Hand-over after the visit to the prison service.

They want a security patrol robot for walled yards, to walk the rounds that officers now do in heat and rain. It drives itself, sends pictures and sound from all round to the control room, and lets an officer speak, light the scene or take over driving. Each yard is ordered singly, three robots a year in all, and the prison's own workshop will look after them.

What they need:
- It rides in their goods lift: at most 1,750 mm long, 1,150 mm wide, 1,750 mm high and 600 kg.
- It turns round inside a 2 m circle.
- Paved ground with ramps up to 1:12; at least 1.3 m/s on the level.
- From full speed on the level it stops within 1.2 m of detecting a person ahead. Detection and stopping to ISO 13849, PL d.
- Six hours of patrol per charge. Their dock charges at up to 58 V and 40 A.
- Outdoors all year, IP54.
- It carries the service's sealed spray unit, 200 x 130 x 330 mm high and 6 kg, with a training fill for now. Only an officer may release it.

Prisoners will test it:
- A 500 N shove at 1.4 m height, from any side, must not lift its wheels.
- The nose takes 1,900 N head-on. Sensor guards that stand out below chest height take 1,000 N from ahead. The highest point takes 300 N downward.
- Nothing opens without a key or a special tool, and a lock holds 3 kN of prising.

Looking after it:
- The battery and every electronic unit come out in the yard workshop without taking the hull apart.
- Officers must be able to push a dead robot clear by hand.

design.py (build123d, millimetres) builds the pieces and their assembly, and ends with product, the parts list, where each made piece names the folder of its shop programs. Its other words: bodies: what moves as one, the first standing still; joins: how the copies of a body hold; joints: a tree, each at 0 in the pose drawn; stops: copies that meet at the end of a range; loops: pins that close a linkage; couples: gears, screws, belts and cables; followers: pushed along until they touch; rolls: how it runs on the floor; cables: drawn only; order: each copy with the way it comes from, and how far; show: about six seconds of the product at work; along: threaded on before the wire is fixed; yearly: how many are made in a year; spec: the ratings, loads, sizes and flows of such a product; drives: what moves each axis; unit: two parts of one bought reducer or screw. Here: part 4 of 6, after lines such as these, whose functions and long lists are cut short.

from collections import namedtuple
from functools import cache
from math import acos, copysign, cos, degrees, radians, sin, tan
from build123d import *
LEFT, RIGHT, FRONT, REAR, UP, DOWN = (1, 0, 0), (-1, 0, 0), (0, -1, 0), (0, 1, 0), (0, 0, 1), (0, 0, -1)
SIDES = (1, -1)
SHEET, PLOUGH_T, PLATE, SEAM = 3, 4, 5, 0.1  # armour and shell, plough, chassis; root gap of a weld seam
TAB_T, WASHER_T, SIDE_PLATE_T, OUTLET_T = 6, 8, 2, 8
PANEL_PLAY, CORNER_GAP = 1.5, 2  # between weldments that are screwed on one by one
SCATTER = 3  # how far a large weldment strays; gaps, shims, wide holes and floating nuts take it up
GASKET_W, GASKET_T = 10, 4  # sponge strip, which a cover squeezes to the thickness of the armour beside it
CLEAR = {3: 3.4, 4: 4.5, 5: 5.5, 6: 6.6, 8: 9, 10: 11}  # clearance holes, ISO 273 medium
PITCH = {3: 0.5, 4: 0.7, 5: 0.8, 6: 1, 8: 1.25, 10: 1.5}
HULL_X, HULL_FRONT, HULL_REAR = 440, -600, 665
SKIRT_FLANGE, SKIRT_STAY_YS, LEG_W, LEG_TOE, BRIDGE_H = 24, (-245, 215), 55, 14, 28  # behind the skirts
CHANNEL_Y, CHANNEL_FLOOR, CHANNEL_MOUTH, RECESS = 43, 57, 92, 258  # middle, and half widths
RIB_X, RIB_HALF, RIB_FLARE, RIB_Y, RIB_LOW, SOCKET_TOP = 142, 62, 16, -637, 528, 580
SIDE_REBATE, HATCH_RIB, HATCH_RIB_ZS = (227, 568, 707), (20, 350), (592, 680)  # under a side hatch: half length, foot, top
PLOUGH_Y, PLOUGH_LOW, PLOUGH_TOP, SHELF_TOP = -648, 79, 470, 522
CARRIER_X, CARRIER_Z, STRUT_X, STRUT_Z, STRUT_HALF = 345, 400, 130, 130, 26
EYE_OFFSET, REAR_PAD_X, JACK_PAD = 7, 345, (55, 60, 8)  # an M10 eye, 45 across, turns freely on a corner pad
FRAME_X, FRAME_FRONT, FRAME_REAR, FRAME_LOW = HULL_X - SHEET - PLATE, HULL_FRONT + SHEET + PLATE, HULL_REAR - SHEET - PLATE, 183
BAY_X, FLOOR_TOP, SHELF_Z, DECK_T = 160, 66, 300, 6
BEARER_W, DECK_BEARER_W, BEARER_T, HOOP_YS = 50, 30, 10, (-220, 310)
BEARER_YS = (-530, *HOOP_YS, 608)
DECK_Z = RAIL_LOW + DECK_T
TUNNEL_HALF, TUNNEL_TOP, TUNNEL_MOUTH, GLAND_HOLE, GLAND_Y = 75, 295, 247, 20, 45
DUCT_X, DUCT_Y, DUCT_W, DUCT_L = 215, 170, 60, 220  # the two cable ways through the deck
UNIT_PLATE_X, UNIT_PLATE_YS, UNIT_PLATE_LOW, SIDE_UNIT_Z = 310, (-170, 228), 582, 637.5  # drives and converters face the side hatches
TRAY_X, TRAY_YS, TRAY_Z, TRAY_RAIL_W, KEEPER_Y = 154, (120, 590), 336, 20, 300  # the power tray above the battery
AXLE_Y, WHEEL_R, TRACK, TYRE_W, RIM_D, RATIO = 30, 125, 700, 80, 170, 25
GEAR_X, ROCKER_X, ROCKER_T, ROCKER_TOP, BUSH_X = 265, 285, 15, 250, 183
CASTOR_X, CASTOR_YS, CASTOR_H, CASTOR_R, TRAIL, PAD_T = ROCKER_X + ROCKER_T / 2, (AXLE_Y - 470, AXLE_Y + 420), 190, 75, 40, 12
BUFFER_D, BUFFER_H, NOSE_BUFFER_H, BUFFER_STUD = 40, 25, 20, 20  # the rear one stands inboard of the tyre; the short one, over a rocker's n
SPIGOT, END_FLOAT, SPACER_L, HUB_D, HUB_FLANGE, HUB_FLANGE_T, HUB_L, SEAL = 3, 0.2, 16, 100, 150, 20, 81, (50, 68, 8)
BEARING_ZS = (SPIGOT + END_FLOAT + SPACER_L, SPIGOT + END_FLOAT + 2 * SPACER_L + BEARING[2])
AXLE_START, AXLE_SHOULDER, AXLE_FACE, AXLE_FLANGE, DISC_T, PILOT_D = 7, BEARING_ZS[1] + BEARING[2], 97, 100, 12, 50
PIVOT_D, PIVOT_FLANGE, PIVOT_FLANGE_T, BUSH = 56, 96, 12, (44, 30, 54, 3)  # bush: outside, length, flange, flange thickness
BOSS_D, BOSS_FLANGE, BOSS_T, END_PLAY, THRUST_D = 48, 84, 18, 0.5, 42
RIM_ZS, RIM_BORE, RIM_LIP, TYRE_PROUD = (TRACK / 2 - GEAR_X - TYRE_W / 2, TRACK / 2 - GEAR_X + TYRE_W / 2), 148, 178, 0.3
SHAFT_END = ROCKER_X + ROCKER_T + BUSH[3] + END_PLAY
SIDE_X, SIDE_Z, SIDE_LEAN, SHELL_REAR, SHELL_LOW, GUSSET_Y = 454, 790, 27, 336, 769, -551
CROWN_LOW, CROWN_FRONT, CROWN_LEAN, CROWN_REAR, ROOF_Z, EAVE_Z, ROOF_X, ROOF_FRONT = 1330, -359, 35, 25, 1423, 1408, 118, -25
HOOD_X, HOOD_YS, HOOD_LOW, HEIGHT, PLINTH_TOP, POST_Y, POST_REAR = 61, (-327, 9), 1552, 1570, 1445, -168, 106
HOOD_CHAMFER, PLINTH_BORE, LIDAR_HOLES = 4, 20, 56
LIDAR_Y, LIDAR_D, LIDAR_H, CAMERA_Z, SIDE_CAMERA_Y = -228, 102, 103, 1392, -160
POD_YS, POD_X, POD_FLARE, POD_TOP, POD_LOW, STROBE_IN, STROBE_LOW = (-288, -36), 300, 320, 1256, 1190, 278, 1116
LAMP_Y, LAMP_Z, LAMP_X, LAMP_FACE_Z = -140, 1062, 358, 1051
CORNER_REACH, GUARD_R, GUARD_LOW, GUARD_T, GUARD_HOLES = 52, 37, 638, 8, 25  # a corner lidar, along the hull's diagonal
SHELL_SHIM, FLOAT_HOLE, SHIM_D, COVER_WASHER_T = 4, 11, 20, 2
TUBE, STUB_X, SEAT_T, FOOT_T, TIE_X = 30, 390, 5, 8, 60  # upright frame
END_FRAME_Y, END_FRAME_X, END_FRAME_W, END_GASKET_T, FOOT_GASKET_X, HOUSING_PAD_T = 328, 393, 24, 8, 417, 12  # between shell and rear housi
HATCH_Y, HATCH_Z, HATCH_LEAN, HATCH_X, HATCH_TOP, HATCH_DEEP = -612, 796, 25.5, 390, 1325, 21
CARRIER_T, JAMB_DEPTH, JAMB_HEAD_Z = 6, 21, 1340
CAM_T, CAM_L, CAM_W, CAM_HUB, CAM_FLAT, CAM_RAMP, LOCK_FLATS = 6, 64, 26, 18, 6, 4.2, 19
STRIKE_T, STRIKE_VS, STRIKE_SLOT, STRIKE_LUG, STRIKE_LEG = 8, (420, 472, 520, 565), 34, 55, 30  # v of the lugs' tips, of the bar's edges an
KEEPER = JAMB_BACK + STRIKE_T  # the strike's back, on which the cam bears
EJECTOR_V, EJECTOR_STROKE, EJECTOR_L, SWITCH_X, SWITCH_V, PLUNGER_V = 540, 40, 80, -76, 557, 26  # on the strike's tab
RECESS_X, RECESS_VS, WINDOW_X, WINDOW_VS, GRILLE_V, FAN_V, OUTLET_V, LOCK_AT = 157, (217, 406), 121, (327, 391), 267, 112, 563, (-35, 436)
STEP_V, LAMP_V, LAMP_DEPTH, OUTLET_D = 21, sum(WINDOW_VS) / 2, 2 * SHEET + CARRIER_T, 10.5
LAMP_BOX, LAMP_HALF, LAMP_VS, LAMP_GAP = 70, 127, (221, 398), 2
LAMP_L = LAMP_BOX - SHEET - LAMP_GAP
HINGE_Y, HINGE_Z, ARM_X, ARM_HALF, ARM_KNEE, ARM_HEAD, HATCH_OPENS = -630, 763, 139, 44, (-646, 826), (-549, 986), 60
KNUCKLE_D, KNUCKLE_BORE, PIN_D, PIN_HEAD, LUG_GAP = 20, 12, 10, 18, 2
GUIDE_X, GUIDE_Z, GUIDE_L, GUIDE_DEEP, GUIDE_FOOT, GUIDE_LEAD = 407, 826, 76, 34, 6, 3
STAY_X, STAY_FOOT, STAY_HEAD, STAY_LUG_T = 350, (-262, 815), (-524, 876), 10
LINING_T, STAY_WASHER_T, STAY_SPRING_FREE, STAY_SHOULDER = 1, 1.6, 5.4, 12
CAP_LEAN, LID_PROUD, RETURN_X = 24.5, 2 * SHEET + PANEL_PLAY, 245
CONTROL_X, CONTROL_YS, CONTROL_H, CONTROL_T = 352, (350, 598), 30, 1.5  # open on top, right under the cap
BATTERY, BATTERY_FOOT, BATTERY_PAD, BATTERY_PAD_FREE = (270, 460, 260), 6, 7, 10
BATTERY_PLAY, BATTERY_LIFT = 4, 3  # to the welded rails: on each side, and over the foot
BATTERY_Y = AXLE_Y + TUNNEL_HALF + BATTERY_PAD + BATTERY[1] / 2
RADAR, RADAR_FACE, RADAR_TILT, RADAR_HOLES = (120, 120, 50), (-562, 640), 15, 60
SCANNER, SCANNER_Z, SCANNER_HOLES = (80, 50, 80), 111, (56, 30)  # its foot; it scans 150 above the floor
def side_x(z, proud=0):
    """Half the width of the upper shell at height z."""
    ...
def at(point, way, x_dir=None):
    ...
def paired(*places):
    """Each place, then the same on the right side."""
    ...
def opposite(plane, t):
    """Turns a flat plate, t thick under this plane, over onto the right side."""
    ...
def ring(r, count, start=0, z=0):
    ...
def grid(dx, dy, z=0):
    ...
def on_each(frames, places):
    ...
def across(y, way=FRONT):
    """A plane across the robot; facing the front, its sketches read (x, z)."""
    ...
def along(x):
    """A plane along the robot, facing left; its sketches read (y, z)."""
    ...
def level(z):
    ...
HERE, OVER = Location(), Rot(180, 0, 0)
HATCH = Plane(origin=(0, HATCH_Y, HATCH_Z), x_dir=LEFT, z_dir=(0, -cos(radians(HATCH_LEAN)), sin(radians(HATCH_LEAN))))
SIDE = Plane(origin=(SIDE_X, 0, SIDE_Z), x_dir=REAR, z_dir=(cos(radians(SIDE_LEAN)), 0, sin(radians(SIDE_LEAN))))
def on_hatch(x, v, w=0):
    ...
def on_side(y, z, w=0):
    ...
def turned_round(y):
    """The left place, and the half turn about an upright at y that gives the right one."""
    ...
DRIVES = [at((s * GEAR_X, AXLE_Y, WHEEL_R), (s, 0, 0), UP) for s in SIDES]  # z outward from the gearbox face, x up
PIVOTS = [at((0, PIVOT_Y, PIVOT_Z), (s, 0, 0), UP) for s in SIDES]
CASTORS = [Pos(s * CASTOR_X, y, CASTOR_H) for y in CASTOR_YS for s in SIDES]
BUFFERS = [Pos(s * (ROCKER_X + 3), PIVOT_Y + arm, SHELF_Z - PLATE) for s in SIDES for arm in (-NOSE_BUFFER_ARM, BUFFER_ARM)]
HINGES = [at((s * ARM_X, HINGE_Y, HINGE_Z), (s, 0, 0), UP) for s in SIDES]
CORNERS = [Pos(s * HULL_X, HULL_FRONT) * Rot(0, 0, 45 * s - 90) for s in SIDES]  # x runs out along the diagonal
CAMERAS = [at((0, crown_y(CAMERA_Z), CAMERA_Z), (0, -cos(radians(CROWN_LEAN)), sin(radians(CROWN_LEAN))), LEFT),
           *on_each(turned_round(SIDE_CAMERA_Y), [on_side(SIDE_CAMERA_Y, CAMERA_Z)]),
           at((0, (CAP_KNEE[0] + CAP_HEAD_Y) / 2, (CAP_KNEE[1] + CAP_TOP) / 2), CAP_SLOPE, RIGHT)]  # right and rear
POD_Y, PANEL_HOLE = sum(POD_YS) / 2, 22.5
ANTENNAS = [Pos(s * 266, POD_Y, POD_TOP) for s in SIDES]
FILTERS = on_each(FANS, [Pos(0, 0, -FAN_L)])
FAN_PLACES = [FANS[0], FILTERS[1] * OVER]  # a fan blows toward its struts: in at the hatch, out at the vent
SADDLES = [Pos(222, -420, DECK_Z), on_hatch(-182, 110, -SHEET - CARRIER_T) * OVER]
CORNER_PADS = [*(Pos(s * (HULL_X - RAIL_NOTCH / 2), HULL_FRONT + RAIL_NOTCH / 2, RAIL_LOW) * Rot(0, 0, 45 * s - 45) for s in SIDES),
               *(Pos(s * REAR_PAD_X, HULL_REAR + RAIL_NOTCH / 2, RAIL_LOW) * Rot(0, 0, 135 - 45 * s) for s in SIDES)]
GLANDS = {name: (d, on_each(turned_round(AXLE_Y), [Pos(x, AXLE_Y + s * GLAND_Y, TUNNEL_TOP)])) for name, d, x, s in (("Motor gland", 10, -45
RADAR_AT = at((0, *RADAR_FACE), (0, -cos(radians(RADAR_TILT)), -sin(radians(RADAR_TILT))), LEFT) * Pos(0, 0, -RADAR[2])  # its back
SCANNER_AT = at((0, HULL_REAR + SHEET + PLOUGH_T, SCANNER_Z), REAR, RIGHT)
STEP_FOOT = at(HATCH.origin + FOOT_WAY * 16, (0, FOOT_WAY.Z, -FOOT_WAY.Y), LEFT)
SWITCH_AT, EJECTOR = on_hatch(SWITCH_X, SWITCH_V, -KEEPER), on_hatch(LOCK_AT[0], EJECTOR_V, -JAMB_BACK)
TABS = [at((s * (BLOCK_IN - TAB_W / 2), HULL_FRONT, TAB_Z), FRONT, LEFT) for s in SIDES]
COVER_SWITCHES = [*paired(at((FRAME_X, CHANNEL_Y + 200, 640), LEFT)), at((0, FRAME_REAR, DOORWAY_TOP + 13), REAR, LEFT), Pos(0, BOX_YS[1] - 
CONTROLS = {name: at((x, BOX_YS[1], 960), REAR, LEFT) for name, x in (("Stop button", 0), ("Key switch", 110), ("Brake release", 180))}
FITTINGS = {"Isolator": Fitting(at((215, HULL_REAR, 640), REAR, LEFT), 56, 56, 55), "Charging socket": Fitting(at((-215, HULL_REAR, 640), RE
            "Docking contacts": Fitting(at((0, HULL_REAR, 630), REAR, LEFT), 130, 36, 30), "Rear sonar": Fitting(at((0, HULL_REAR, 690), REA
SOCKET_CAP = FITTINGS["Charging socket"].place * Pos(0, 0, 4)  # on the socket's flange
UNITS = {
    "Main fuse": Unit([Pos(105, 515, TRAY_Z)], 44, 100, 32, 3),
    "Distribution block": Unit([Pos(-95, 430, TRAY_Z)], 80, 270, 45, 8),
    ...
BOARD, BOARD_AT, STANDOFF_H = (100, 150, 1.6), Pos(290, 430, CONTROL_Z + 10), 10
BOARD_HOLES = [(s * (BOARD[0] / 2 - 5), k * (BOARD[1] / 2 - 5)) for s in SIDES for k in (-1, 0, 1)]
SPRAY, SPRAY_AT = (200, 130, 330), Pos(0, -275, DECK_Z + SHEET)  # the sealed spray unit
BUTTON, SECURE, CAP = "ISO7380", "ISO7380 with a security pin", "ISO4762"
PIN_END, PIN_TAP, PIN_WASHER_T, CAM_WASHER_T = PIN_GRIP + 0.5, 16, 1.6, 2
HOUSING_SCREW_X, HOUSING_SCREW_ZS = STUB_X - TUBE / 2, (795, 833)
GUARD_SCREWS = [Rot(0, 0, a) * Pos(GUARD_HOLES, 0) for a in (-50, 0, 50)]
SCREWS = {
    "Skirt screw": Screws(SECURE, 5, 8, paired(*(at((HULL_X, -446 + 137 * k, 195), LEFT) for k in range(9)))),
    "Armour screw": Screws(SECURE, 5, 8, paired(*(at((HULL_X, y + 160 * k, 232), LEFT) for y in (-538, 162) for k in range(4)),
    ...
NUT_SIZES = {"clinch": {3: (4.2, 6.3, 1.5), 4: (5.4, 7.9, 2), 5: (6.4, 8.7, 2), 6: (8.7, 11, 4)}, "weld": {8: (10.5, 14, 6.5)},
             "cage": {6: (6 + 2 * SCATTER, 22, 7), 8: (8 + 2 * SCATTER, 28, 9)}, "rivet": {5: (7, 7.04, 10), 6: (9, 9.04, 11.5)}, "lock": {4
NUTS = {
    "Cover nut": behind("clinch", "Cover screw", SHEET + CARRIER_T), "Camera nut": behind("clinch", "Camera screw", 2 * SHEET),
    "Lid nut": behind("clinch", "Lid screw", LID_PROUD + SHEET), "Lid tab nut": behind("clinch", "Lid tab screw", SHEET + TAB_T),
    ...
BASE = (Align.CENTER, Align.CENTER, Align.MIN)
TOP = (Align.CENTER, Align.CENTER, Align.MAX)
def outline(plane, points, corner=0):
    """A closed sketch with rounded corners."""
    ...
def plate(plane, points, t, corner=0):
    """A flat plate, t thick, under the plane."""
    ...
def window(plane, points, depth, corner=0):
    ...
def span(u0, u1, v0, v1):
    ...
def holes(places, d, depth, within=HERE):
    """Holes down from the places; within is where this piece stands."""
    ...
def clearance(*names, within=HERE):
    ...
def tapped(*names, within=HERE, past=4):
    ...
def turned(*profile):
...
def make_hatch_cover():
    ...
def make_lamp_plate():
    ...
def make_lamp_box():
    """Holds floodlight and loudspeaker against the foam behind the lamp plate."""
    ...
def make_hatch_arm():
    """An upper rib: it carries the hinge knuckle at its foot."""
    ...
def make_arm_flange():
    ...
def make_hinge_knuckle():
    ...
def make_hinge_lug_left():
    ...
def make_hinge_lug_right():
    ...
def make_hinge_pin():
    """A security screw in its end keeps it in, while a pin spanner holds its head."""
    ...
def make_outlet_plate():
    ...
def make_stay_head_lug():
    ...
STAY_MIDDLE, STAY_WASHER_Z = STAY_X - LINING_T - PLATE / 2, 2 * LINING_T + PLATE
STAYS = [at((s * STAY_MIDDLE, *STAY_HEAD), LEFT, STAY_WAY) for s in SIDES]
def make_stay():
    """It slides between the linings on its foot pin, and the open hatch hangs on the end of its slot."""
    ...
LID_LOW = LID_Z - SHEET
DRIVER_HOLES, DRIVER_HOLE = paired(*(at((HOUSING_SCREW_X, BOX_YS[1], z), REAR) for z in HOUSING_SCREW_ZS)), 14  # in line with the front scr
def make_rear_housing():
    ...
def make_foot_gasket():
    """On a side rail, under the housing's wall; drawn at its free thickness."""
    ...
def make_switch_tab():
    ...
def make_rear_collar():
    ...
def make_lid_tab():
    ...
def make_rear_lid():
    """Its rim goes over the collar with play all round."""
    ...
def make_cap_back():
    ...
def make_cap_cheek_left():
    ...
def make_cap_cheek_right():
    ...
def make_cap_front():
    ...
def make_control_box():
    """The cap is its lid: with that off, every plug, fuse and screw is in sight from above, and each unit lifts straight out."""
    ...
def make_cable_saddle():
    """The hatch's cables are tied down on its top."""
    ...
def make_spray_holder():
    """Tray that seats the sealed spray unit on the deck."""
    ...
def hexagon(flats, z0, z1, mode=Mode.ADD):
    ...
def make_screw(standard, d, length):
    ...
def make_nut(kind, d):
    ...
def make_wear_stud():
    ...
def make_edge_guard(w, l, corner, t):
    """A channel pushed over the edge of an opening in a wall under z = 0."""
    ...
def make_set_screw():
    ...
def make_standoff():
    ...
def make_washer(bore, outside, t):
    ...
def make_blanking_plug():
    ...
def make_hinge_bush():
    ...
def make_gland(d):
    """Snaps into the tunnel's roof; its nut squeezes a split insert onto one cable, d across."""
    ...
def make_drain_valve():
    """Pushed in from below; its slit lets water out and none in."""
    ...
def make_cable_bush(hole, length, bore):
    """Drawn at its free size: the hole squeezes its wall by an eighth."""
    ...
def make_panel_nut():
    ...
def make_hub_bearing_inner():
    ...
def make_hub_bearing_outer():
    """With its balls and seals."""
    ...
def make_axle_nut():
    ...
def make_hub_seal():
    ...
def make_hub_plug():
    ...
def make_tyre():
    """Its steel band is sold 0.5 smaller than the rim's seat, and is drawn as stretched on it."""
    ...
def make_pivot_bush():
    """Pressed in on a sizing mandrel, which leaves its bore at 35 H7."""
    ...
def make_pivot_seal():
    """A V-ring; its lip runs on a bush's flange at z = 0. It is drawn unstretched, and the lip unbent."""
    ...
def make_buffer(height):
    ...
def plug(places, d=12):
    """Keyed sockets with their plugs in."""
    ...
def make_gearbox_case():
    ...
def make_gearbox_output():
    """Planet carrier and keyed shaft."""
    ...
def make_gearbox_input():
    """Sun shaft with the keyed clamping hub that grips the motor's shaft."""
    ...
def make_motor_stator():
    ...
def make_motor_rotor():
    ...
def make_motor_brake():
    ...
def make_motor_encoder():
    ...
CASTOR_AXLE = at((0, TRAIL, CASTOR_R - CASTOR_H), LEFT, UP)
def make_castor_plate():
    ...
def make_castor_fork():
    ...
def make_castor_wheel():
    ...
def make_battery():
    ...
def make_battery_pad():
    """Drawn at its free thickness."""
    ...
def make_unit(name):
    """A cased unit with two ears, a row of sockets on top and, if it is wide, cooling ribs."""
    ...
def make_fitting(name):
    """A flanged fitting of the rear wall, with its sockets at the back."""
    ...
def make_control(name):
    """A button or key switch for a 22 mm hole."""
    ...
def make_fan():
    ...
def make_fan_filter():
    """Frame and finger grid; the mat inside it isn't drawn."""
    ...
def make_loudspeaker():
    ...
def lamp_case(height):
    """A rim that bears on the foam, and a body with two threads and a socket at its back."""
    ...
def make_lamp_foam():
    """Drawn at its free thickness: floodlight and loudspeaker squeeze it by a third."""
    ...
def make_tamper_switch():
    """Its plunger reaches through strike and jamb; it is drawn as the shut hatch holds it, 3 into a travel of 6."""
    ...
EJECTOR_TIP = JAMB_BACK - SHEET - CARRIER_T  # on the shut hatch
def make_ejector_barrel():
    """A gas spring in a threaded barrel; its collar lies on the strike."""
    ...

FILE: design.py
def make_ejector_rod():
    """Drawn as the shut hatch holds it, pushed in by its whole stroke."""
    with BuildPart() as part:
        with BuildSketch(Plane.XZ):
            with BuildLine():
                Polyline((0, EJECTOR_TIP), (0, -EJECTOR_STROKE - 8), (6, -EJECTOR_STROKE - 8), (6, -EJECTOR_STROKE), (3, -EJECTOR_STROKE), (3, EJECTOR_TIP - 9), (6, EJECTOR_TIP - 9), (6, EJECTOR_TIP - 6))
                RadiusArc((6, EJECTOR_TIP - 6), (0, EJECTOR_TIP), -6)
            make_face()
        revolve(axis=Axis.Z)
    return part.part


RADAR_PLUG = at((0, -RADAR[1] / 2, RADAR[2] / 2), FRONT)


def make_radar():
    with BuildPart() as part:
        slab(*RADAR[:2], 0, RADAR[2], 12)
        chamfer(part.edges().group_by(Axis.Z)[-1], 4)
        rod(5, 0, 10, grid(RADAR_HOLES, RADAR_HOLES), Mode.SUBTRACT)
        plug([RADAR_PLUG])
    return part.part


def make_rear_scanner():
    """z = 0 is its back; the round window stands on its foot."""
    w, h, deep = SCANNER
    head = at((0, h / 2, deep / 2), REAR)
    with BuildPart() as part:
        slab(w, h, 0, deep, 4)
        rod(64, 0, 37, [head])
        rod(72, 37, 45, [head])
        rod(5, 0, 12, grid(*SCANNER_HOLES), Mode.SUBTRACT)
        plug([OVER])
    return part.part


COVER_SWITCH_PLUG = Pos(0, 0, -20) * OVER


def make_cover_switch():
    """Screwed through a wall from behind; it is drawn as the cover holds its plunger, 3 into a travel of 5."""
    with BuildPart() as part:
        turned((0, -20), (6, -20), (6, 0), (5, 0), (5, PLATE), (2.5, PLATE), (2.5, PLATE + SHEET - 0.05), (0, PLATE + SHEET - 0.05))
        hexagon(14, -6, 0)
        plug([COVER_SWITCH_PLUG], 9)
    return part.part


SPRAY_PLUGS = [Pos(x, 0, SPRAY[2]) for x in (-40, 40)]  # enable, hose


def make_spray_unit():
    w, l, h = SPRAY
    with BuildPart() as part:
        slab(w + 38, l - 24, 0, SHEET, 6)
        slab(w, l, 0, h, 20)
        plug(SPRAY_PLUGS, 16)
        clearance("Spray unit screw", within=SPRAY_AT)
    return part.part


def make_relay_board():
    with BuildPart() as part:
        slab(*BOARD[:2], 0, BOARD[2], 3)
        holes([Pos(x, y, BOARD[2]) for x, y in BOARD_HOLES], 3.2, BOARD[2])
    return part.part


# ---------------------------------------------------------------- bought sensors, lamps and hatch fittings

LIDAR_BASE, LIDAR_CAP = 26, 8

def make_lidar_base():
    with BuildPart() as part:
        turned((0, 0), (LIDAR_D / 2, 0), (LIDAR_D / 2, LIDAR_BASE - 2), (LIDAR_D / 2 - 2, LIDAR_BASE), (0, LIDAR_BASE))
        rod(4, 0, 9, grid(LIDAR_HOLES, LIDAR_HOLES), Mode.SUBTRACT)
        plug([OVER])
    return part.part


def make_lidar_window():
    with BuildPart() as part:
        rod(LIDAR_D - 8, LIDAR_BASE, LIDAR_H - LIDAR_CAP)
    return part.part


def make_lidar_cap():
    with BuildPart() as part:
        rod(LIDAR_D - 8, LIDAR_H - LIDAR_CAP, LIDAR_H)
        chamfer(part.edges().sort_by(Axis.Z)[-1], 2)
    return part.part


def make_corner_lidar():
    """It hangs from z = 0, dome down."""
    with BuildPart() as part:
        with BuildSketch(Plane.XZ):
            with BuildLine():
                Polyline((0, -49), (0, 0), (30, 0), (30, -28), (27, -28))
                RadiusArc((27, -28), (0, -49), 28)
            make_face()
        revolve(axis=Axis.Z)
        holes(GUARD_SCREWS, 3, 7)
    return part.part


CAMERA_PLUG, SWITCH_PLUG = Pos(0, 2, -20) * OVER, Pos(0, -22, -14) * OVER


def make_camera():
    barrel = Pos(0, 1, 2) * Rot(30, 0, 0)
    with BuildPart() as part:
        slab(50, 47, 0, SHEET, 4)
        rod(33, -14, 8, [barrel])
        slab(60, 60, -30, 0, mode=Mode.SUBTRACT)
        slab(29, 27, -20, 0, 3, Pos(0, 2))
        plug([CAMERA_PLUG], 9)
        rod(26, 5, 8, [barrel], Mode.SUBTRACT)
        rod(14, 4, 7, [barrel])
        holes([Pos(s * 20, -18, SHEET) for s in SIDES], CLEAR[3], SHEET)
    return part.part


def make_step_camera():
    """Looks down ahead of the plough; its strap is bent over the hatch's lower edge."""
    toe = [HATCH.to_local_coords((STEP_FOOT * Pos(0, -7, w)).position) for w in (SHEET, 0)]
    with BuildPart() as part:
        plate(along(34), [(27, 0), (27, SHEET), (-1, SHEET), *((p.Y, p.Z) for p in toe), (0, 0)], 68)
        plate(along(19), [(27, 0), (27, 8), (12, 17), (-16, 28), (-25, 10), (-2, 1), (0, 0)], 38)
        plug([Pos(0, STEP_V) * OVER], 8)
        clearance("Step camera screw", "Step foot screw", within=HATCH.location)
    return part.part


LENS_PITCH, LENS_D, LENS_BACK = 58, 50, 7


def make_floodlight():
    with BuildPart() as part:
        lamp_case(2 * (LAMP_VS[1] - LAMP_V))
        slab(234, 60, -LENS_BACK - 4, 0, 12, mode=Mode.SUBTRACT)
    return part.part


def make_floodlight_lens():
    with BuildPart() as part:
        slab(232, 58, -LENS_BACK - 4, -LENS_BACK, 12)
        with Locations((0, 0, -LENS_BACK)), GridLocations(LENS_PITCH, 0, 4, 1):
            Cone(LENS_D / 2, LENS_D / 2 - 7, 4, align=BASE)
        with Locations((0, 0, 4 - LENS_BACK)), GridLocations(LENS_PITCH, 0, 4, 1), PolarLocations(11, 6):
            Cylinder(4.5, 1.5, align=TOP, mode=Mode.SUBTRACT)
    return part.part


def make_antenna():
    """z = 0 is the pod's top."""
    with BuildPart() as part:
        slab(66, 224, 0, 4, 8)
        slab(60, 214, 4, 59, 8)
        chamfer(part.edges().group_by(Axis.Z)[-1], 2)
        rod(22, -14, 0)  # threaded bush
    return part.part


def make_strobe():
    meet = SIDE_Z + (SIDE_X - STROBE_IN) / tan(radians(SIDE_LEAN))
    section = [(STROBE_IN, POD_LOW - 2), (POD_FLARE, POD_LOW - 2), (POD_FLARE + 7, STROBE_LOW), (side_x(STROBE_LOW), STROBE_LOW), (STROBE_IN, meet)]
    with BuildPart() as part:
        plate(across(POD_YS[0] - 4), section, POD_YS[1] - POD_YS[0] + 8)
        tapped("Strobe screw", past=2)
    return part.part


def make_side_lamp():
    with BuildPart() as part:
        loft([outline(Plane(on_side(LAMP_Y, LAMP_Z)), span(-118, 118, -45, 45), 8), outline(along(LAMP_X), span(LAMP_Y - 88, LAMP_Y + 88, LAMP_FACE_Z - 26, LAMP_FACE_Z + 26), 8)], ruled=True)
        rod(14, -106, 106, [at((LAMP_X - 11 - 3 * k, LAMP_Y, LAMP_FACE_Z + 16 * k), REAR) for k in (-1, 0, 1)])  # three lenses at each end
        tapped("Side lamp screw", past=2)
    return part.part


OUTLET_END, BALL_W = -16, 11
NOZZLE = Pos(0, 0, BALL_W) * Rot(HATCH_LEAN, 0, 0)  # z is level


def make_spray_outlet():
    """The sealed spray unit's bulkhead fitting: it screws into the hose's elbow, and clamps the hatch between them. Its ball nozzle is set level and locked."""
    with BuildPart() as part:
        turned((0, 13), (6.5, 13), (8.5, 11), (8.5, OUTLET_T), (5, OUTLET_T), (5, OUTLET_END), (0, OUTLET_END))
        with Locations(NOZZLE):
            Sphere(5.5)
        rod(5, 0, 8, [NOZZLE])
        rod(2, OUTLET_END, BALL_W + 0.5, mode=Mode.SUBTRACT)
        rod(2.2, -0.5, 8, [NOZZLE], Mode.SUBTRACT)
        for s in SIDES:  # spanner flats
            slab(4, 20, OUTLET_T + 1, 13, place=Pos(s * 9, 0), mode=Mode.SUBTRACT)
    return part.part


ELBOW_W, ELBOW_L, ELBOW_BACK = -14, 24, 2 - JAMB_DEPTH  # it stays 2 in front of the jamb


def make_hose_elbow():
    with BuildPart() as part:
        rod(14, ELBOW_BACK, -SHEET - CARRIER_T)
        rod(9, 0, ELBOW_L, [at((0, 0, ELBOW_W), FRONT)])
        rod(10, OUTLET_END - 1, 0, mode=Mode.SUBTRACT)
    return part.part


def make_lock_barrel():
    with BuildPart() as part:
        turned((7.05, 3), (16, 3), (18, 1.5), (18, 0), (11, 0), (11, 2 - KEEPER), (7.05, 2 - KEEPER))
        for s in SIDES:
            slab(4, 22, -KEEPER, 0, place=Pos(s * (LOCK_FLATS / 2 + 2), 0), mode=Mode.SUBTRACT)
    return part.part


def make_lock_core():
    with BuildPart() as part:
        turned((0, 5), (8, 5), (9, 3.1), (7, 3.1), (7, -KEEPER), (0, -KEEPER))
        slab(9, 9, 0.3 - KEEPER - CAM_T, -KEEPER)  # shorter than the cam is thick, so that the screw clamps it
        slab(2, 9, 0, 5, mode=Mode.SUBTRACT)  # key slot
        rod(5, -KEEPER - CAM_T, 8 - KEEPER, mode=Mode.SUBTRACT)
    return part.part


def make_lock_cam():
    """Both ends bear, so that prising doesn't bend the core."""
    with BuildPart() as part:
        slab(CAM_L, CAM_W, -KEEPER - CAM_T, -KEEPER, 2)
        for s in SIDES:  # ramps along its sides and at its tips draw the hatch onto its seal
            for x in (CAM_L / 2, -CAM_HUB / 2):
                window(along(x), [(s * CAM_W / 2, -KEEPER), (s * CAM_FLAT / 2, -KEEPER), (s * CAM_W / 2, -KEEPER - CAM_RAMP)], (CAM_L - CAM_HUB) / 2)
            window(across(-CAM_W / 2), [(s * CAM_L / 2, -KEEPER), (s * (CAM_L / 2 - 7), -KEEPER), (s * CAM_L / 2, -KEEPER - CAM_RAMP)], CAM_W)
        slab(9.05, 9.05, -KEEPER - CAM_T, -KEEPER, mode=Mode.SUBTRACT)
    return part.part


def make_hatch_seal():
    """The shut hatch squeezes it by a fifth. A hollow D, drawn solid and at its free height."""
    high = 15
    top = JAMB.offset(high)
    with BuildPart() as part:
        plate(top, hatch_outline(JAMB_DEPTH - 8, 10, 4, 583), high, 15)
        window(top, hatch_outline(JAMB_DEPTH - 8, 21, 15, 572), high, 5)
    return part.part


def make_stay_pin():
    top = STAY_SHOULDER + 5.5
    with BuildPart() as part:
        turned((0, -9.5), (3, -9.5), (3, 0), (4, 0), (4, STAY_SHOULDER), (6.5, STAY_SHOULDER), (6.5, top), (0, top))
        hexagon(4, top - 3.5, top, Mode.SUBTRACT)
    return part.part


def make_stay_spring():
    """Six disc springs in series, drawn as one ring of their fitted height."""
    return make_washer(8.2, 16, STAY_SHOULDER - STAY_WASHER_Z - STAY_WASHER_T)


# ---------------------------------------------------------------- assembly

def copies(piece, places):
    return [place * piece for place in places]


def screws(name):
    standard, d, length, places = SCREWS[name]
    return copies(make_screw(standard, d, length), places)


def nuts(name):
    kind, d, places = NUTS[name]
    return copies(make_nut(kind, d), places)


def units(name):
    return copies(make_unit(name), UNITS[name].places)


def glands(name):
    d, places = GLANDS[name]
    return copies(make_gland(d), places)


def with_opposite(plane, t):
    return [HERE, opposite(plane, t)]


def both_sides(place):
    """An upright plate of armour at this place, and the same on the right side."""
    return [turn * place for turn in with_opposite(Plane(place * Plane.XZ.location), SHEET)]


def at_height(frames, *zs):
    return on_each(frames, [Pos(0, 0, z) for z in zs])


WALL_SHIFT = Pos(SHEET - 2 * HULL_X, 0)
FRAME_SHIFT = Pos(-2 * FRAME_X - PLATE, 0)
MITRE_ENDS = [*both_sides(Pos(HULL_X, HULL_REAR - 5)), *both_sides(Pos(HULL_X - 7, HULL_REAR) * Rot(0, 0, 90))]
CHEEK_PLACES = on_each(turned_round(CHANNEL_Y), [HERE, Pos(0, 2 * RECESS - SHEET)])
RIB_PLACES, ARM_PLACES = ([Pos(s * x, 0) for s in SIDES] for x in (RIB_X, ARM_X))
STAY_SIDES = [HERE, Pos(-2 * STAY_X - STAY_LUG_T, 0)]
LAMP_FACE = [on_hatch(0, v, -LAMP_DEPTH - LAMP_GAP) for v in (LAMP_V, GRILLE_V)]
LIDAR_AT = Pos(0, LIDAR_Y, PLINTH_TOP)
SKIRT_STAYS = [Pos(0, y) * turn for turn in turned_round(0) for y in SKIRT_STAY_YS]
JACK_PADS = [Pos(s * (LEG_X - JACK_PAD[0] / 2), y + end * (PLATE + JACK_PAD[1]) / 2, FRAME_LOW) for s in SIDES for y, end in zip(SKIRT_STAY_YS, (-1, 1))]
COVER_WASHERS = at_height([*SCREWS["Shell screw"].places, *SCREWS["Roof screw"].places], -COVER_WASHER_T)
SHELL_SHIMS = [*at_height(SCREWS["Side plate screw"].places, -SIDE_PLATE_T - SHEET - SHELL_SHIM), *at_height(COVER_WASHERS[:6], -SHEET - SHELL_SHIM), *NUTS["Roof nut"].places]
BUSH_PLACES = on_each(PIVOTS, [Pos(0, 0, ROCKER_X + ROCKER_T), Pos(0, 0, BUSH_X + BUSH[3]) * OVER])
PIVOT_SEALS = on_each(PIVOTS, [Pos(0, 0, BUSH_X) * OVER, Pos(0, 0, SHAFT_END - END_PLAY)])

if __name__ == "__main__":
    assembly = Compound(children=[
        HERE * make_front_floor(),  # Front floor-1
        HERE * make_battery_floor(),  # Battery floor-1
        *copies(make_chassis_wall(), [HERE, Pos(-2 * BAY_X - PLATE, 0)]),  # Chassis wall
        *copies(make_battery_rail(), on_each(turned_round(BATTERY_Y), [Pos(BAY_X, BATTERY_Y, FLOOR_TOP + BATTERY_FOOT + BATTERY_LIFT)])),  # Battery rail
        *copies(make_tray_rail(), with_opposite(level(TRAY_Z - DECK_T), PLATE)),  # Tray rail
        *copies(make_tray_keeper(), [Pos(s * (BAY_X - TRAY_RAIL_W / 2), KEEPER_Y, TRAY_Z + 1) for s in SIDES]),  # Tray keeper
        HERE * make_motor_tunnel(),  # Motor tunnel-1
        HERE * make_tunnel_wall(),  # Tunnel wall-1
        HERE * make_front_frame(),  # Front frame-1
        HERE * make_rear_frame(),  # Rear frame-1
        HERE * make_left_shelf(),  # Left shelf-1
        HERE * make_right_shelf(),  # Right shelf-1
        *copies(make_side_frame(), [HERE, FRAME_SHIFT]),  # Side frame
        *copies(make_skirt_stay(), SKIRT_STAYS),  # Skirt stay
        *copies(make_jack_pad(), JACK_PADS),  # Jack pad
        *copies(make_deck_bearer(), [Pos(0, y) for y in BEARER_YS[::3]]),  # Deck bearer
        *copies(make_frame_bearer(), [Pos(0, y) for y in HOOP_YS]),  # Frame bearer
        HERE * make_radar_tab(),  # Radar tab-1
        RADAR_AT * make_radar(),  # Radar-1
        RAIL_PLACES[0] * make_front_rail(),  # Front rail-1
        RAIL_PLACES[1] * make_rear_rail(),  # Rear rail-1
        *copies(make_side_rail(), RAIL_PLACES[2:]),  # Side rail
        *copies(make_corner_pad(), CORNER_PADS),  # Corner pad
        *copies(make_rail_cap(), CORNER_PADS[:2]),  # Rail cap
        *copies(make_stool_web(), [Pos(c.position.X, c.position.Y + s * 28) for c in CASTORS[2:] for s in SIDES]),  # Stool web
        *copies(make_castor_pad(), CASTORS),  # Castor pad
        HERE * make_belly_plate(),  # Belly plate-1
        HERE * make_deck(),  # Deck-1
        *copies(make_unit_plate(), with_opposite(along(UNIT_PLATE_X), DECK_T)),  # Unit plate
        *copies(make_edge_guard(DUCT_W, DUCT_L, 25, DECK_T), [Pos(s * DUCT_X, DUCT_Y, DECK_Z) for s in SIDES]),  # Duct guard
        *copies(make_cable_saddle(), SADDLES),  # Cable saddle
        *glands("Motor gland"),  # Motor gland
        *glands("Encoder gland"),  # Encoder gland
        *glands("Brake gland"),  # Brake gland
        *copies(make_drain_valve(), DRAINS),  # Drain valve
        *copies(make_cable_bush(16, SHEET + PLATE, CORNER_CABLE_D), [p * Pos(0, 0, -SHEET - PLATE) * OVER for p in CORNER_CABLES]),  # Corner bush
        *copies(make_cable_bush(16, SHEET, 12), paired(ANTENNA_CABLE * Pos(0, 0, -SHEET) * OVER)),  # Antenna bush
        *copies(make_buffer(BUFFER_H), BUFFERS[1::2]),  # Rocker buffer
        *copies(make_buffer(NOSE_BUFFER_H), BUFFERS[::2]),  # Nose buffer
        PIVOTS[0] * make_rocker_shaft(),  # Rocker shaft-1
        *copies(make_shaft_boss(), PIVOTS),  # Shaft boss
        *copies(make_set_screw(), on_each(PIVOTS, [SET_SCREW])),  # Shaft set screw
        *copies(make_shaft_washer(), at_height(PIVOTS, SHAFT_END)),  # Shaft washer
        *copies(make_rocker_plate(), [HERE, ROCKER_SHIFT]),  # Rocker plate
        *copies(make_rocker_gusset(), on_each(CASTORS[:2], ring(ROCKER_T / 2, 2, 0, PAD_T))),  # Rocker gusset
        *copies(make_pivot_housing(), PIVOTS),  # Pivot housing
        *copies(make_pivot_bush(), BUSH_PLACES),  # Pivot bush
        *copies(make_pivot_seal(), PIVOT_SEALS),  # Pivot seal
        *copies(make_hub_housing(), DRIVES),  # Hub housing
        *copies(make_hub_bearing_outer(), at_height(DRIVES, *BEARING_ZS)),  # Hub bearing outer
        *copies(make_hub_bearing_inner(), at_height(DRIVES, *BEARING_ZS)),  # Hub bearing inner
        *copies(make_bearing_spacer(), at_height(DRIVES, *(z - SPACER_L for z in BEARING_ZS))),  # Bearing spacer
        *copies(make_inner_spacer(), at_height(DRIVES, BEARING_ZS[1] - SPACER_L)),  # Inner spacer
        *copies(make_hub_seal(), at_height(DRIVES, HUB_L - SEAL[2] - EDGE)),  # Hub seal
        *copies(make_wheel_axle(), DRIVES),  # Wheel axle
        *copies(make_axle_nut(), at_height(DRIVES, BEARING_ZS[0] - 9)),  # Axle nut
        *copies(make_hub_plug(), at_height(DRIVES, AXLE_FACE + 10)),  # Hub plug
        *copies(make_wheel_rim(), DRIVES),  # Wheel rim
        *copies(make_tyre(), at_height(DRIVES, sum(RIM_ZS) / 2)),  # Tyre
        *copies(make_tyre_ring(), at_height(DRIVES, RIM_ZS[0] - PLATE)),  # Tyre ring
        *copies(make_gearbox_case(), DRIVES),  # Gearbox case
        *copies(make_gearbox_output(), DRIVES),  # Gearbox output
        *copies(make_gearbox_input(), DRIVES),  # Gearbox input
        *copies(make_motor_stator(), DRIVES),  # Motor stator
        *copies(make_motor_rotor(), DRIVES),  # Motor rotor
        *copies(make_motor_brake(), DRIVES),  # Motor brake
        *copies(make_motor_encoder(), DRIVES),  # Motor encoder
        *copies(make_castor_plate(), CASTORS),  # Castor plate
        *copies(make_castor_fork(), CASTORS),  # Castor fork
        *copies(make_castor_wheel(), on_each(CASTORS, [CASTOR_AXLE])),  # Castor wheel
        Pos(0, BATTERY_Y, FLOOR_TOP) * make_battery(),  # Battery-1
        at((0, AXLE_Y + TUNNEL_HALF, 150), REAR, LEFT) * make_battery_pad(),  # Battery pad-1
        HERE * make_battery_clamp(),  # Battery clamp-1
        HERE * make_pressure_plate(),  # Pressure plate-1
        HERE * make_power_tray(),  # Power tray-1
        *copies(make_cover_switch(), COVER_SWITCHES),  # Cover switch
        *copies(make_side_wall(), [HERE, WALL_SHIFT]),  # Side wall
        HERE * make_front_field_left(),  # Front field left-1
        HERE * make_front_field_right(),  # Front field right-1
        HERE * make_rear_field_left(),  # Rear field left-1
        HERE * make_rear_field_right(),  # Rear field right-1
        *copies(make_field_cheek(), CHEEK_PLACES),  # Field cheek
        *copies(make_field_notch_cheek(), with_opposite(SIDE_NOTCH, SHEET)),  # Field notch cheek
        *copies(make_field_end(), both_sides(Pos(HULL_X, HULL_FRONT + SHEET))),  # Field end
        *copies(make_mitre_end(), MITRE_ENDS),  # Mitre end
        *copies(make_side_hatch(), [HERE, WALL_SHIFT * Pos(-2 * SHEET, 0)]),  # Side hatch
        *copies(make_side_hatch_rib(), [Pos(s * (HULL_X - HATCH_RIB[0] / 2), CHANNEL_Y, z) for s in SIDES for z in HATCH_RIB_ZS]),  # Side hatch rib
        *copies(make_side_hatch_gasket(), [HERE, Pos(2 * SHEET - 2 * HULL_X - GASKET_T, 0)]),  # Side hatch gasket
        HERE * make_side_skirt_left(),  # Side skirt left-1
        HERE * make_side_skirt_right(),  # Side skirt right-1
        *copies(make_arch_cover(), [HERE, FRAME_SHIFT]),  # Arch cover
        HERE * make_front_wall(),  # Front wall-1
        HERE * make_centre_plate(),  # Centre plate-1
        HERE * make_corner_block_left(),  # Corner block left-1
        HERE * make_corner_block_right(),  # Corner block right-1
        *copies(make_block_tab(), TABS),  # Block tab
        *copies(make_notch_sill(), with_opposite(level(SILL_TOP), SHEET)),  # Notch sill
        *copies(make_block_notch_cheek(), with_opposite(FRONT_NOTCH, SHEET)),  # Block notch cheek
        *copies(make_lower_rib(), RIB_PLACES),  # Lower rib
        *copies(make_plough_carrier(), [HERE, Pos(0, 0, 2 * CARRIER_Z) * Rot(0, 180, 0)]),  # Plough carrier
        HERE * make_plough_plate(),  # Plough plate-1
        HERE * make_plough_wedge(),  # Plough wedge-1
        HERE * make_plough_sole(),  # Plough sole-1
        *copies(make_rib_socket(), RIB_PLACES),  # Rib socket
        HERE * make_plough_tongue(),  # Plough tongue-1
        *copies(make_plough_strut(), [Pos(s * STRUT_X, PLOUGH_Y + PLOUGH_T, STRUT_Z) * Rot(0, 0, 90) for s in SIDES]),  # Plough strut
        *copies(make_strut_foot(), [Pos(s * STRUT_X, 0) for s in SIDES]),  # Strut foot
        *copies(make_strut_tab(), [Pos(s * STRUT_X, 0) for s in SIDES]),  # Strut tab
        *copies(make_strut_shim(), [Pos(s * STRUT_X, 0) for s in SIDES]),  # Strut shim
        *copies(make_washer(CLEAR[8], 24, SCATTER), at_height(SCREWS["Plough screw"].places, -PLOUGH_T - SCATTER)),  # Plough shim
        *copies(make_wear_stud(), STUDS),  # Wear stud
        *copies(make_guard_shelf(), CORNERS),  # Guard shelf
        *copies(make_guard_band(), CORNERS),  # Guard band
        *copies(make_guard_web(), on_each(CORNERS, [HERE, Rot(0, 0, 180) * opposite(WEB, PLOUGH_T)])),  # Guard web
        *copies(make_guard_roof(), CORNERS),  # Guard roof
        *copies(make_guard_ear(), on_each(CORNERS, EAR_PLACES)),  # Guard ear
        *copies(make_corner_lidar(), on_each(CORNERS, [Pos(CORNER_REACH, 0, GUARD_UNDER)])),  # Corner lidar
        HERE * make_rear_wall(),  # Rear wall-1
        HERE * make_rear_block_left(),  # Rear block left-1
        HERE * make_rear_block_right(),  # Rear block right-1
        *copies(make_rear_skirt(), with_opposite(across(HULL_REAR - SHEET), SHEET)),  # Rear skirt
        HERE * make_battery_door(),  # Battery door-1
        HERE * make_door_gasket(),  # Door gasket-1
        HERE * make_scanner_guard(),  # Scanner guard-1
        SCANNER_AT * make_rear_scanner(),  # Rear scanner-1

        *copies(make_hoop_foot(), HOOP_SIDES),  # Hoop foot
        *copies(make_hoop_stub(), on_each(HOOP_SIDES, [STUB_PLACE])),  # Hoop stub
        *copies(make_hoop_leg(), on_each(HOOP_SIDES, [LEG_PLACE])),  # Hoop leg
        *copies(make_hoop_head(), on_each(HOOP_SIDES[::2], [HEAD_PLACE])),  # Hoop head
        *copies(make_roof_tie(), TIE_PLACES),  # Roof tie
        *copies(make_shell_seat(), with_opposite(SEAT, SEAT_T)),  # Shell seat
        *copies(make_washer(CLEAR[5], SHIM_D, SHELL_SHIM), SHELL_SHIMS),  # Shell shim
        *copies(make_washer(5.3, SHIM_D, COVER_WASHER_T), COVER_WASHERS),  # Cover washer
        *copies(make_stay_foot_lug(), STAY_SIDES),  # Stay foot lug
        *copies(make_housing_pad(), [HERE, Pos(-2 * HOUSING_SCREW_X, 0)]),  # Housing pad
        HERE * make_side_panel_left(),  # Side panel left-1
        HERE * make_side_panel_right(),  # Side panel right-1
        HERE * make_crown(),  # Crown-1
        HERE * make_roof(),  # Roof-1
        HERE * make_seam_band(),  # Seam band-1
        *copies(make_shell_gusset(), with_opposite(GUSSET, TAB_T)),  # Shell gusset
        HERE * make_end_frame(),  # End frame-1
        HERE * make_end_gasket(),  # End gasket-1
        *copies(make_hatch_guide(), [HERE, Pos(0, 0, 2 * GUIDE_Z) * Rot(0, 180, 0)]),  # Hatch guide
        HERE * make_hatch_jamb(),  # Hatch jamb-1
        HERE * make_lock_strike(),  # Lock strike-1
        on_hatch(-STRIKE_TUBE_L / 2, STRIKE_TUBE_V, -KEEPER - TUBE / 2) * make_strike_tube(),  # Strike tube-1
        EJECTOR * make_ejector_barrel(),  # Ejector barrel-1
        EJECTOR * make_ejector_rod(),  # Ejector rod-1
        EJECTOR * Pos(0, 0, -STRIKE_T - 4) * make_panel_nut(),  # Ejector nut-1
        HERE * make_sill_rib(),  # Sill rib-1
        HERE * make_jamb_head(),  # Jamb head-1
        *copies(make_jamb_cheek(), with_opposite(along(JAMB_X), SHEET)),  # Jamb cheek
        HERE * make_hatch_seal(),  # Hatch seal-1
        SWITCH_AT * make_tamper_switch(),  # Tamper switch-1
        *copies(make_side_plate(), with_opposite(SIDE.offset(SIDE_PLATE_T), SIDE_PLATE_T)),  # Side plate
        *copies(make_lamp_pod(), turned_round(POD_Y)),  # Lamp pod
        *copies(make_antenna(), ANTENNAS),  # Antenna
        *copies(make_strobe(), turned_round(POD_Y)),  # Strobe
        *copies(make_side_lamp(), turned_round(LAMP_Y)),  # Side lamp
        *copies(make_camera(), CAMERAS),  # Camera
        Pos(0, LIDAR_Y, ROOF_Z) * make_lidar_plinth(),  # Lidar plinth-1
        LIDAR_AT * make_lidar_base(),  # Lidar base-1
        LIDAR_AT * make_lidar_window(),  # Lidar window-1
        LIDAR_AT * make_lidar_cap(),  # Lidar cap-1
        Pos(0, sum(HOOD_YS) / 2, HOOD_LOW) * make_lidar_hood(),  # Lidar hood-1
        HERE * make_hood_post(),  # Hood post-1
        *copies(make_hood_cheek(), with_opposite(along(HOOD_X - 1), SHEET)),  # Hood cheek
        HERE * make_hatch_frame(),  # Hatch frame-1
        HERE * make_hatch_carrier(),  # Hatch carrier-1
        HERE * make_hatch_cover(),  # Hatch cover-1
        HERE * make_lamp_plate(),  # Lamp plate-1
        HERE * make_lamp_foam(),  # Lamp foam-1
        HERE * make_lamp_box(),  # Lamp box-1
        LAMP_FACE[0] * make_floodlight(),  # Floodlight-1
        LAMP_FACE[0] * make_floodlight_lens(),  # Floodlight lens-1
        LAMP_FACE[1] * make_loudspeaker(),  # Loudspeaker-1
        *copies(make_fan(), FAN_PLACES),  # Fan
        *copies(make_fan_filter(), FILTERS),  # Fan filter
        *copies(make_hatch_arm(), ARM_PLACES),  # Hatch arm
        *copies(make_arm_flange(), ARM_PLACES),  # Arm flange
        *copies(make_hinge_knuckle(), HINGES),  # Hinge knuckle
        *copies(make_hinge_bush(), on_each(HINGES, [end * Pos(0, 0, ARM_HALF) for end in (HERE, OVER)])),  # Hinge bush
        *copies(make_hinge_lug_left(), [HERE, Pos(-2 * ARM_X, 0)]),  # Hinge lug left
        *copies(make_hinge_lug_right(), [HERE, Pos(2 * ARM_X, 0)]),  # Hinge lug right
        *copies(make_hinge_pin(), HINGES),  # Hinge pin
        *copies(make_washer(6.4, PIN_HEAD, PIN_WASHER_T), at_height(HINGES, PIN_END)),  # Pin washer
        OUTLET * make_outlet_plate(),  # Outlet plate-1
        OUTLET * make_spray_outlet(),  # Spray outlet-1
        OUTLET * make_hose_elbow(),  # Hose elbow-1
        HATCH.location * make_step_camera(),  # Step camera-1
        LOCK * make_lock_barrel(),  # Lock barrel-1
        LOCK * make_lock_core(),  # Lock core-1
        LOCK * make_lock_cam(),  # Lock cam-1
        LOCK * Pos(0, 0, -KEEPER - CAM_T - CAM_WASHER_T) * make_washer(5.3, 20, CAM_WASHER_T),  # Cam washer-1
        LOCK * Pos(0, 0, -SHEET - CARRIER_T - 4) * make_panel_nut(),  # Lock nut-1
        *copies(make_stay_head_lug(), STAY_SIDES),  # Stay head lug
        *copies(make_stay(), STAYS),  # Stay
        *copies(make_stay_pin(), STAY_PINS),  # Stay pin
        *copies(make_washer(8.2, 22, LINING_T), at_height(STAY_PINS, 0, LINING_T + PLATE)),  # Stay lining
        *copies(make_washer(8.4, 16, STAY_WASHER_T), at_height(STAY_PINS, STAY_WASHER_Z)),  # Stay washer
        *copies(make_stay_spring(), at_height(STAY_PINS, STAY_WASHER_Z + STAY_WASHER_T)),  # Stay spring
        HERE * make_rear_housing(),  # Rear housing-1
        HERE * make_rear_collar(),  # Rear collar-1
        *copies(make_foot_gasket(), [Pos(s * FOOT_GASKET_X, 0) for s in SIDES]),  # Foot gasket
        *copies(make_blanking_plug(), DRIVER_HOLES),  # Blanking plug
        COVER_SWITCHES[3] * make_switch_tab(),  # Switch tab-1
        *copies(make_washer(5.3, 16, PANEL_PLAY + 0.3), at_height(SCREWS["Lid screw"].places, SHEET - LID_PROUD)),  # Lid washer
        *copies(make_lid_tab(), with_opposite(level(LID_LOW), TAB_T)),  # Lid tab
        HERE * make_rear_lid(),  # Rear lid-1
        HERE * make_cap_back(),  # Cap back-1
        HERE * make_cap_cheek_left(),  # Cap cheek left-1
        HERE * make_cap_cheek_right(),  # Cap cheek right-1
        HERE * make_cap_front(),  # Cap front-1
        CONTROLS["Stop button"] * make_control("Stop button"),  # Stop button-1
        CONTROLS["Key switch"] * make_control("Key switch"),  # Key switch-1
        CONTROLS["Brake release"] * make_control("Brake release"),  # Brake release-1
        *copies(make_panel_nut(), at_height([*CONTROLS.values(), *ANTENNAS], -SHEET - 4)),  # Panel nut
        FITTINGS["Isolator"].place * make_fitting("Isolator"),  # Isolator-1
        FITTINGS["Charging socket"].place * make_fitting("Charging socket"),  # Charging socket-1
        SOCKET_CAP * make_socket_cap(),  # Socket cap-1
        FITTINGS["Docking contacts"].place * make_fitting("Docking contacts"),  # Docking contacts-1
        FITTINGS["Rear sonar"].place * make_fitting("Rear sonar"),  # Rear sonar-1
        HERE * make_control_box(),  # Control box-1
        BOARD_AT * make_relay_board(),  # Relay board-1
        *copies(make_standoff(), [p * Pos(0, 0, -BOARD[2] - STANDOFF_H - CONTROL_T) for p in SCREWS["Board screw"].places]),  # Standoff
        HERE * make_spray_holder(),  # Spray holder-1
        SPRAY_AT * make_spray_unit(),  # Spray unit-1
        *units("Main fuse"),  # Main fuse
        *units("Distribution block"),  # Distribution block
        *units("Contactor"),  # Contactor
        *units("Precharge relay"),  # Precharge relay
        *units("Drive fuses"),  # Drive fuses
        *units("Charge switch"),  # Charge switch
        *units("Brake supply"),  # Brake supply
        *units("Servo drive"),  # Servo drive
        *units("Converter 24 V"),  # Converter 24 V
        *units("Converter 12 V"),  # Converter 12 V
        *units("Vision computer"),  # Vision computer
        *units("Navigation computer"),  # Navigation computer
        *units("Ethernet switch"),  # Ethernet switch
        *units("Radio router"),  # Radio router
        *units("Inertial unit"),  # Inertial unit
        *units("Audio amplifier"),  # Audio amplifier
        *units("Radio stop"),  # Radio stop
        *units("Safety controller"),  # Safety controller
        *units("Terminal rail"),  # Terminal rail
        *units("Tilt sensor"),  # Tilt sensor
        *units("Radar evaluator"),  # Radar evaluator
        *nuts("Cover nut"),  # Cover nut
        *nuts("Camera nut"),  # Camera nut
        *nuts("Lid nut"),  # Lid nut
        *nuts("Lid tab nut"),  # Lid tab nut
        *nuts("Cap nut"),  # Cap nut
        *nuts("Bonding nut"),  # Bonding nut
        *nuts("Step nut"),  # Step nut
        *nuts("Rib nut"),  # Rib nut
        *nuts("Lamp nut"),  # Lamp nut
        *nuts("Fitting nut"),  # Fitting nut
        *nuts("Socket cap nut"),  # Socket cap nut
        *nuts("Hood nut"),  # Hood nut
        *nuts("Front wall nut"),  # Front wall nut
        *nuts("Block nut"),  # Block nut
        *nuts("Lidar bracket nut"),  # Lidar bracket nut
        *nuts("Plough nut"),  # Plough nut
        *nuts("Clamp nut"),  # Clamp nut
        *nuts("Strut nut"),  # Strut nut
        *nuts("Jack nut"),  # Jack nut
        *nuts("Hinge nut"),  # Hinge nut
        *nuts("Housing nut"),  # Housing nut
        *nuts("Roof nut"),  # Roof nut
        *nuts("Fan nut"),  # Fan nut
        *nuts("Vent nut"),  # Vent nut
        *nuts("Buffer nut"),  # Buffer nut
        *screws("Skirt screw"),  # Skirt screw
        *screws("Armour screw"),  # Armour screw
        *screws("Side hatch screw"),  # Side hatch screw
        *screws("Front wall screw"),  # Front wall screw
        *screws("Block screw"),  # Block screw
        *screws("Corner bolt"),  # Corner bolt
        *screws("Plough screw"),  # Plough screw
        *screws("Rib screw"),  # Rib screw
        *screws("Lidar bracket screw"),  # Lidar bracket screw
        *screws("Hinge screw"),  # Hinge screw
        *screws("Pin screw"),  # Pin screw
        *screws("Cover screw"),  # Cover screw
        *screws("Arm screw"),  # Arm screw
        *screws("Lamp plate screw"),  # Lamp plate screw
        *screws("Fan screw"),  # Fan screw
        *screws("Outlet screw"),  # Outlet screw
        *screws("Step camera screw"),  # Step camera screw
        *screws("Step foot screw"),  # Step foot screw
        *screws("Guide screw"),  # Guide screw
        *screws("Guide foot screw"),  # Guide foot screw
        *screws("Side plate screw"),  # Side plate screw
        *screws("Shell screw"),  # Shell screw
        *screws("Bonding screw"),  # Bonding screw
        *screws("Roof screw"),  # Roof screw
        *screws("Camera screw"),  # Camera screw
        *screws("Lid screw"),  # Lid screw
        *screws("Lid tab screw"),  # Lid tab screw
        *screws("Cap screw"),  # Cap screw
        *screws("Corner lidar screw"),  # Corner lidar screw
        *screws("Rear wall screw"),  # Rear wall screw
        *screws("Rear skirt screw"),  # Rear skirt screw
        *screws("Door screw"),  # Door screw
        *screws("Fitting screw"),  # Fitting screw
        *screws("Socket cap screw"),  # Socket cap screw
        *screws("Housing screw"),  # Housing screw
        *screws("Housing front screw"),  # Housing front screw
        *screws("Hood screw"),  # Hood screw
        *screws("Lidar screw"),  # Lidar screw
        *screws("Strobe screw"),  # Strobe screw
        *screws("Side lamp screw"),  # Side lamp screw
        *screws("Lamp box screw"),  # Lamp box screw
        *screws("Switch screw"),  # Switch screw
        *screws("Strike screw"),  # Strike screw
        *screws("Radar screw"),  # Radar screw
        *screws("Scanner screw"),  # Scanner screw
        *screws("Cam screw"),  # Cam screw
        *screws("Strut bolt"),  # Strut bolt
        *screws("Deck screw"),  # Deck screw
        *screws("Frame bolt"),  # Frame bolt
        *screws("Belly screw"),  # Belly screw
        *screws("Clamp bolt"),  # Clamp bolt
        *screws("Jack screw"),  # Jack screw
        *screws("Tray screw"),  # Tray screw
        *screws("Castor bolt"),  # Castor bolt
        *screws("Hub bolt"),  # Hub bolt
        *screws("Gearbox bolt"),  # Gearbox bolt
        *screws("Motor bolt"),  # Motor bolt
        *screws("Motor clamp screw"),  # Motor clamp screw
        *screws("Wheel bolt"),  # Wheel bolt
        *screws("Tyre screw"),  # Tyre screw
        *screws("Pivot bolt"),  # Pivot bolt
        *screws("Boss bolt"),  # Boss bolt
        *screws("Shaft end bolt"),  # Shaft end bolt
        *screws("Side unit screw"),  # Side unit screw
        *screws("Tray unit screw"),  # Tray unit screw
        *screws("Control unit screw"),  # Control unit screw
        *screws("Board screw"),  # Board screw
        *screws("Vent screw"),  # Vent screw
        *screws("Saddle screw"),  # Saddle screw
        *screws("Spray unit screw"),  # Spray unit screw
    ])


# ---------------------------------------------------------------- product

STEEL, ALU, BLOCK_ALU = "mild steel S235", "aluminium 5052-H32", "aluminium 6061-T6"
BLACK, MATT, GREY, STAINLESS = "#17171b paint", "#45444f paint", "#5a5d62 paint", "stainless steel"


def made(material, finish, *names):
    return {name: {"folder": name.lower().replace(" ", "_"), "material": material, "finish": finish} for name in names}


def bought(what, finish, grams=None, *threads, **more):
    return {"bought": what, "finish": finish, **({"grams": grams} if grams else {}), **({"threads": [t for group in threads for t in group]} if threads else {}), **more}


def thread(places, d, z0, z1, male=False, pitch=None):
    return [{"male": male, "d": d, "pitch": pitch or PITCH[d], "from": tuple((p * Pos(0, 0, z0)).position), "to": tuple((p * Pos(0, 0, z1)).position)} for p in places]


def bought_screw(standard, d, length, _):
    if standard == SECURE:
        return bought(f"{BUTTON} M{d}x{length} with a security pin", STAINLESS, round(0.0062 * d * d * (length + 1.2 * d), 1), thread([HERE], d, 0, -length, True))
    return bought(f"{standard} M{d}x{length}", STAINLESS if standard == BUTTON else "zinc steel")


def bought_nut(kind, d):
    high = NUT_SIZES[kind][d][2]
    if kind == "weld":
        return bought(f"hexagon weld nut DIN 929 M{d}", "steel", 5, thread([HERE], d, -0.9, high), material=STEEL)
    if kind == "cage":
        return bought(f"weld-on cage nut M{d}, floating {SCATTER} each way", "steel", {6: 12, 8: 24}[d], thread([HERE], d, 0, high), material=STEEL)
    if kind == "rivet":
        return bought(f"knurled flush rivet nut M{d}, grip 3", "zinc steel", {5: 1.5, 6: 3.2}[d], thread([HERE], d, -4, -high), material=STEEL)
    return bought(f"{'CLINCH' if kind == 'clinch' else 'ISO10511'} M{d}", "zinc steel")


def hands(*names):
    return [f"{name} {hand}" for name in names for hand in ("left", "right")]


MOTOR = "brushless servo motor 48 V 750 W 3000 rpm 2.4 Nm, 80 flange, with 4 Nm spring brake and sine-cosine safety encoder of 4096 steps"
GEARBOX = "two-stage planetary gearbox 25:1, size 90, 120 Nm, with a clamping hub"
CASTOR = "swivel castor 150 x 50, polyurethane, 300 kg"
LIDAR = "32-beam 3D lidar 12 V 12 W, IP67"
CAM_LOCK, HUB_BEARING = "heavy keyed cam lock M22 with flats 19 across, stainless, 3 kN", "sealed ball bearing 6208-2RS 40 x 80 x 18"
EJECTOR_UNIT = f"gas spring ejector M22 x 1, stroke {EJECTOR_STROKE}, 80 to 95 N, with a nylon tip"
PANEL_THREAD = thread([HERE], 22, 0, -14, True, 1)
BACK_THREADS = thread([Pos(s * 80, 0, -LAMP_L) for s in SIDES], 5, 0, 10)
PIECES = {
    **made(STEEL, GREY, "Front floor", "Battery floor", "Chassis wall", "Motor tunnel", "Tunnel wall", "Front frame", "Rear frame", "Left shelf", "Right shelf", "Side frame", "Deck bearer", "Frame bearer",
           "Stool web", "Castor pad", "Belly plate", "Battery rail", "Battery clamp", "Rocker plate", "Rocker gusset", "Hoop foot", "Hoop stub", "Hoop leg", "Hoop head", "Roof tie", "Shell seat",
           "Stay foot lug", "Lamp box", "Spray holder", "Tray rail", "Tray keeper", "Pressure plate", "Housing pad", "Skirt stay", "Jack pad", "Radar tab", "Lock strike", "Strike tube"),
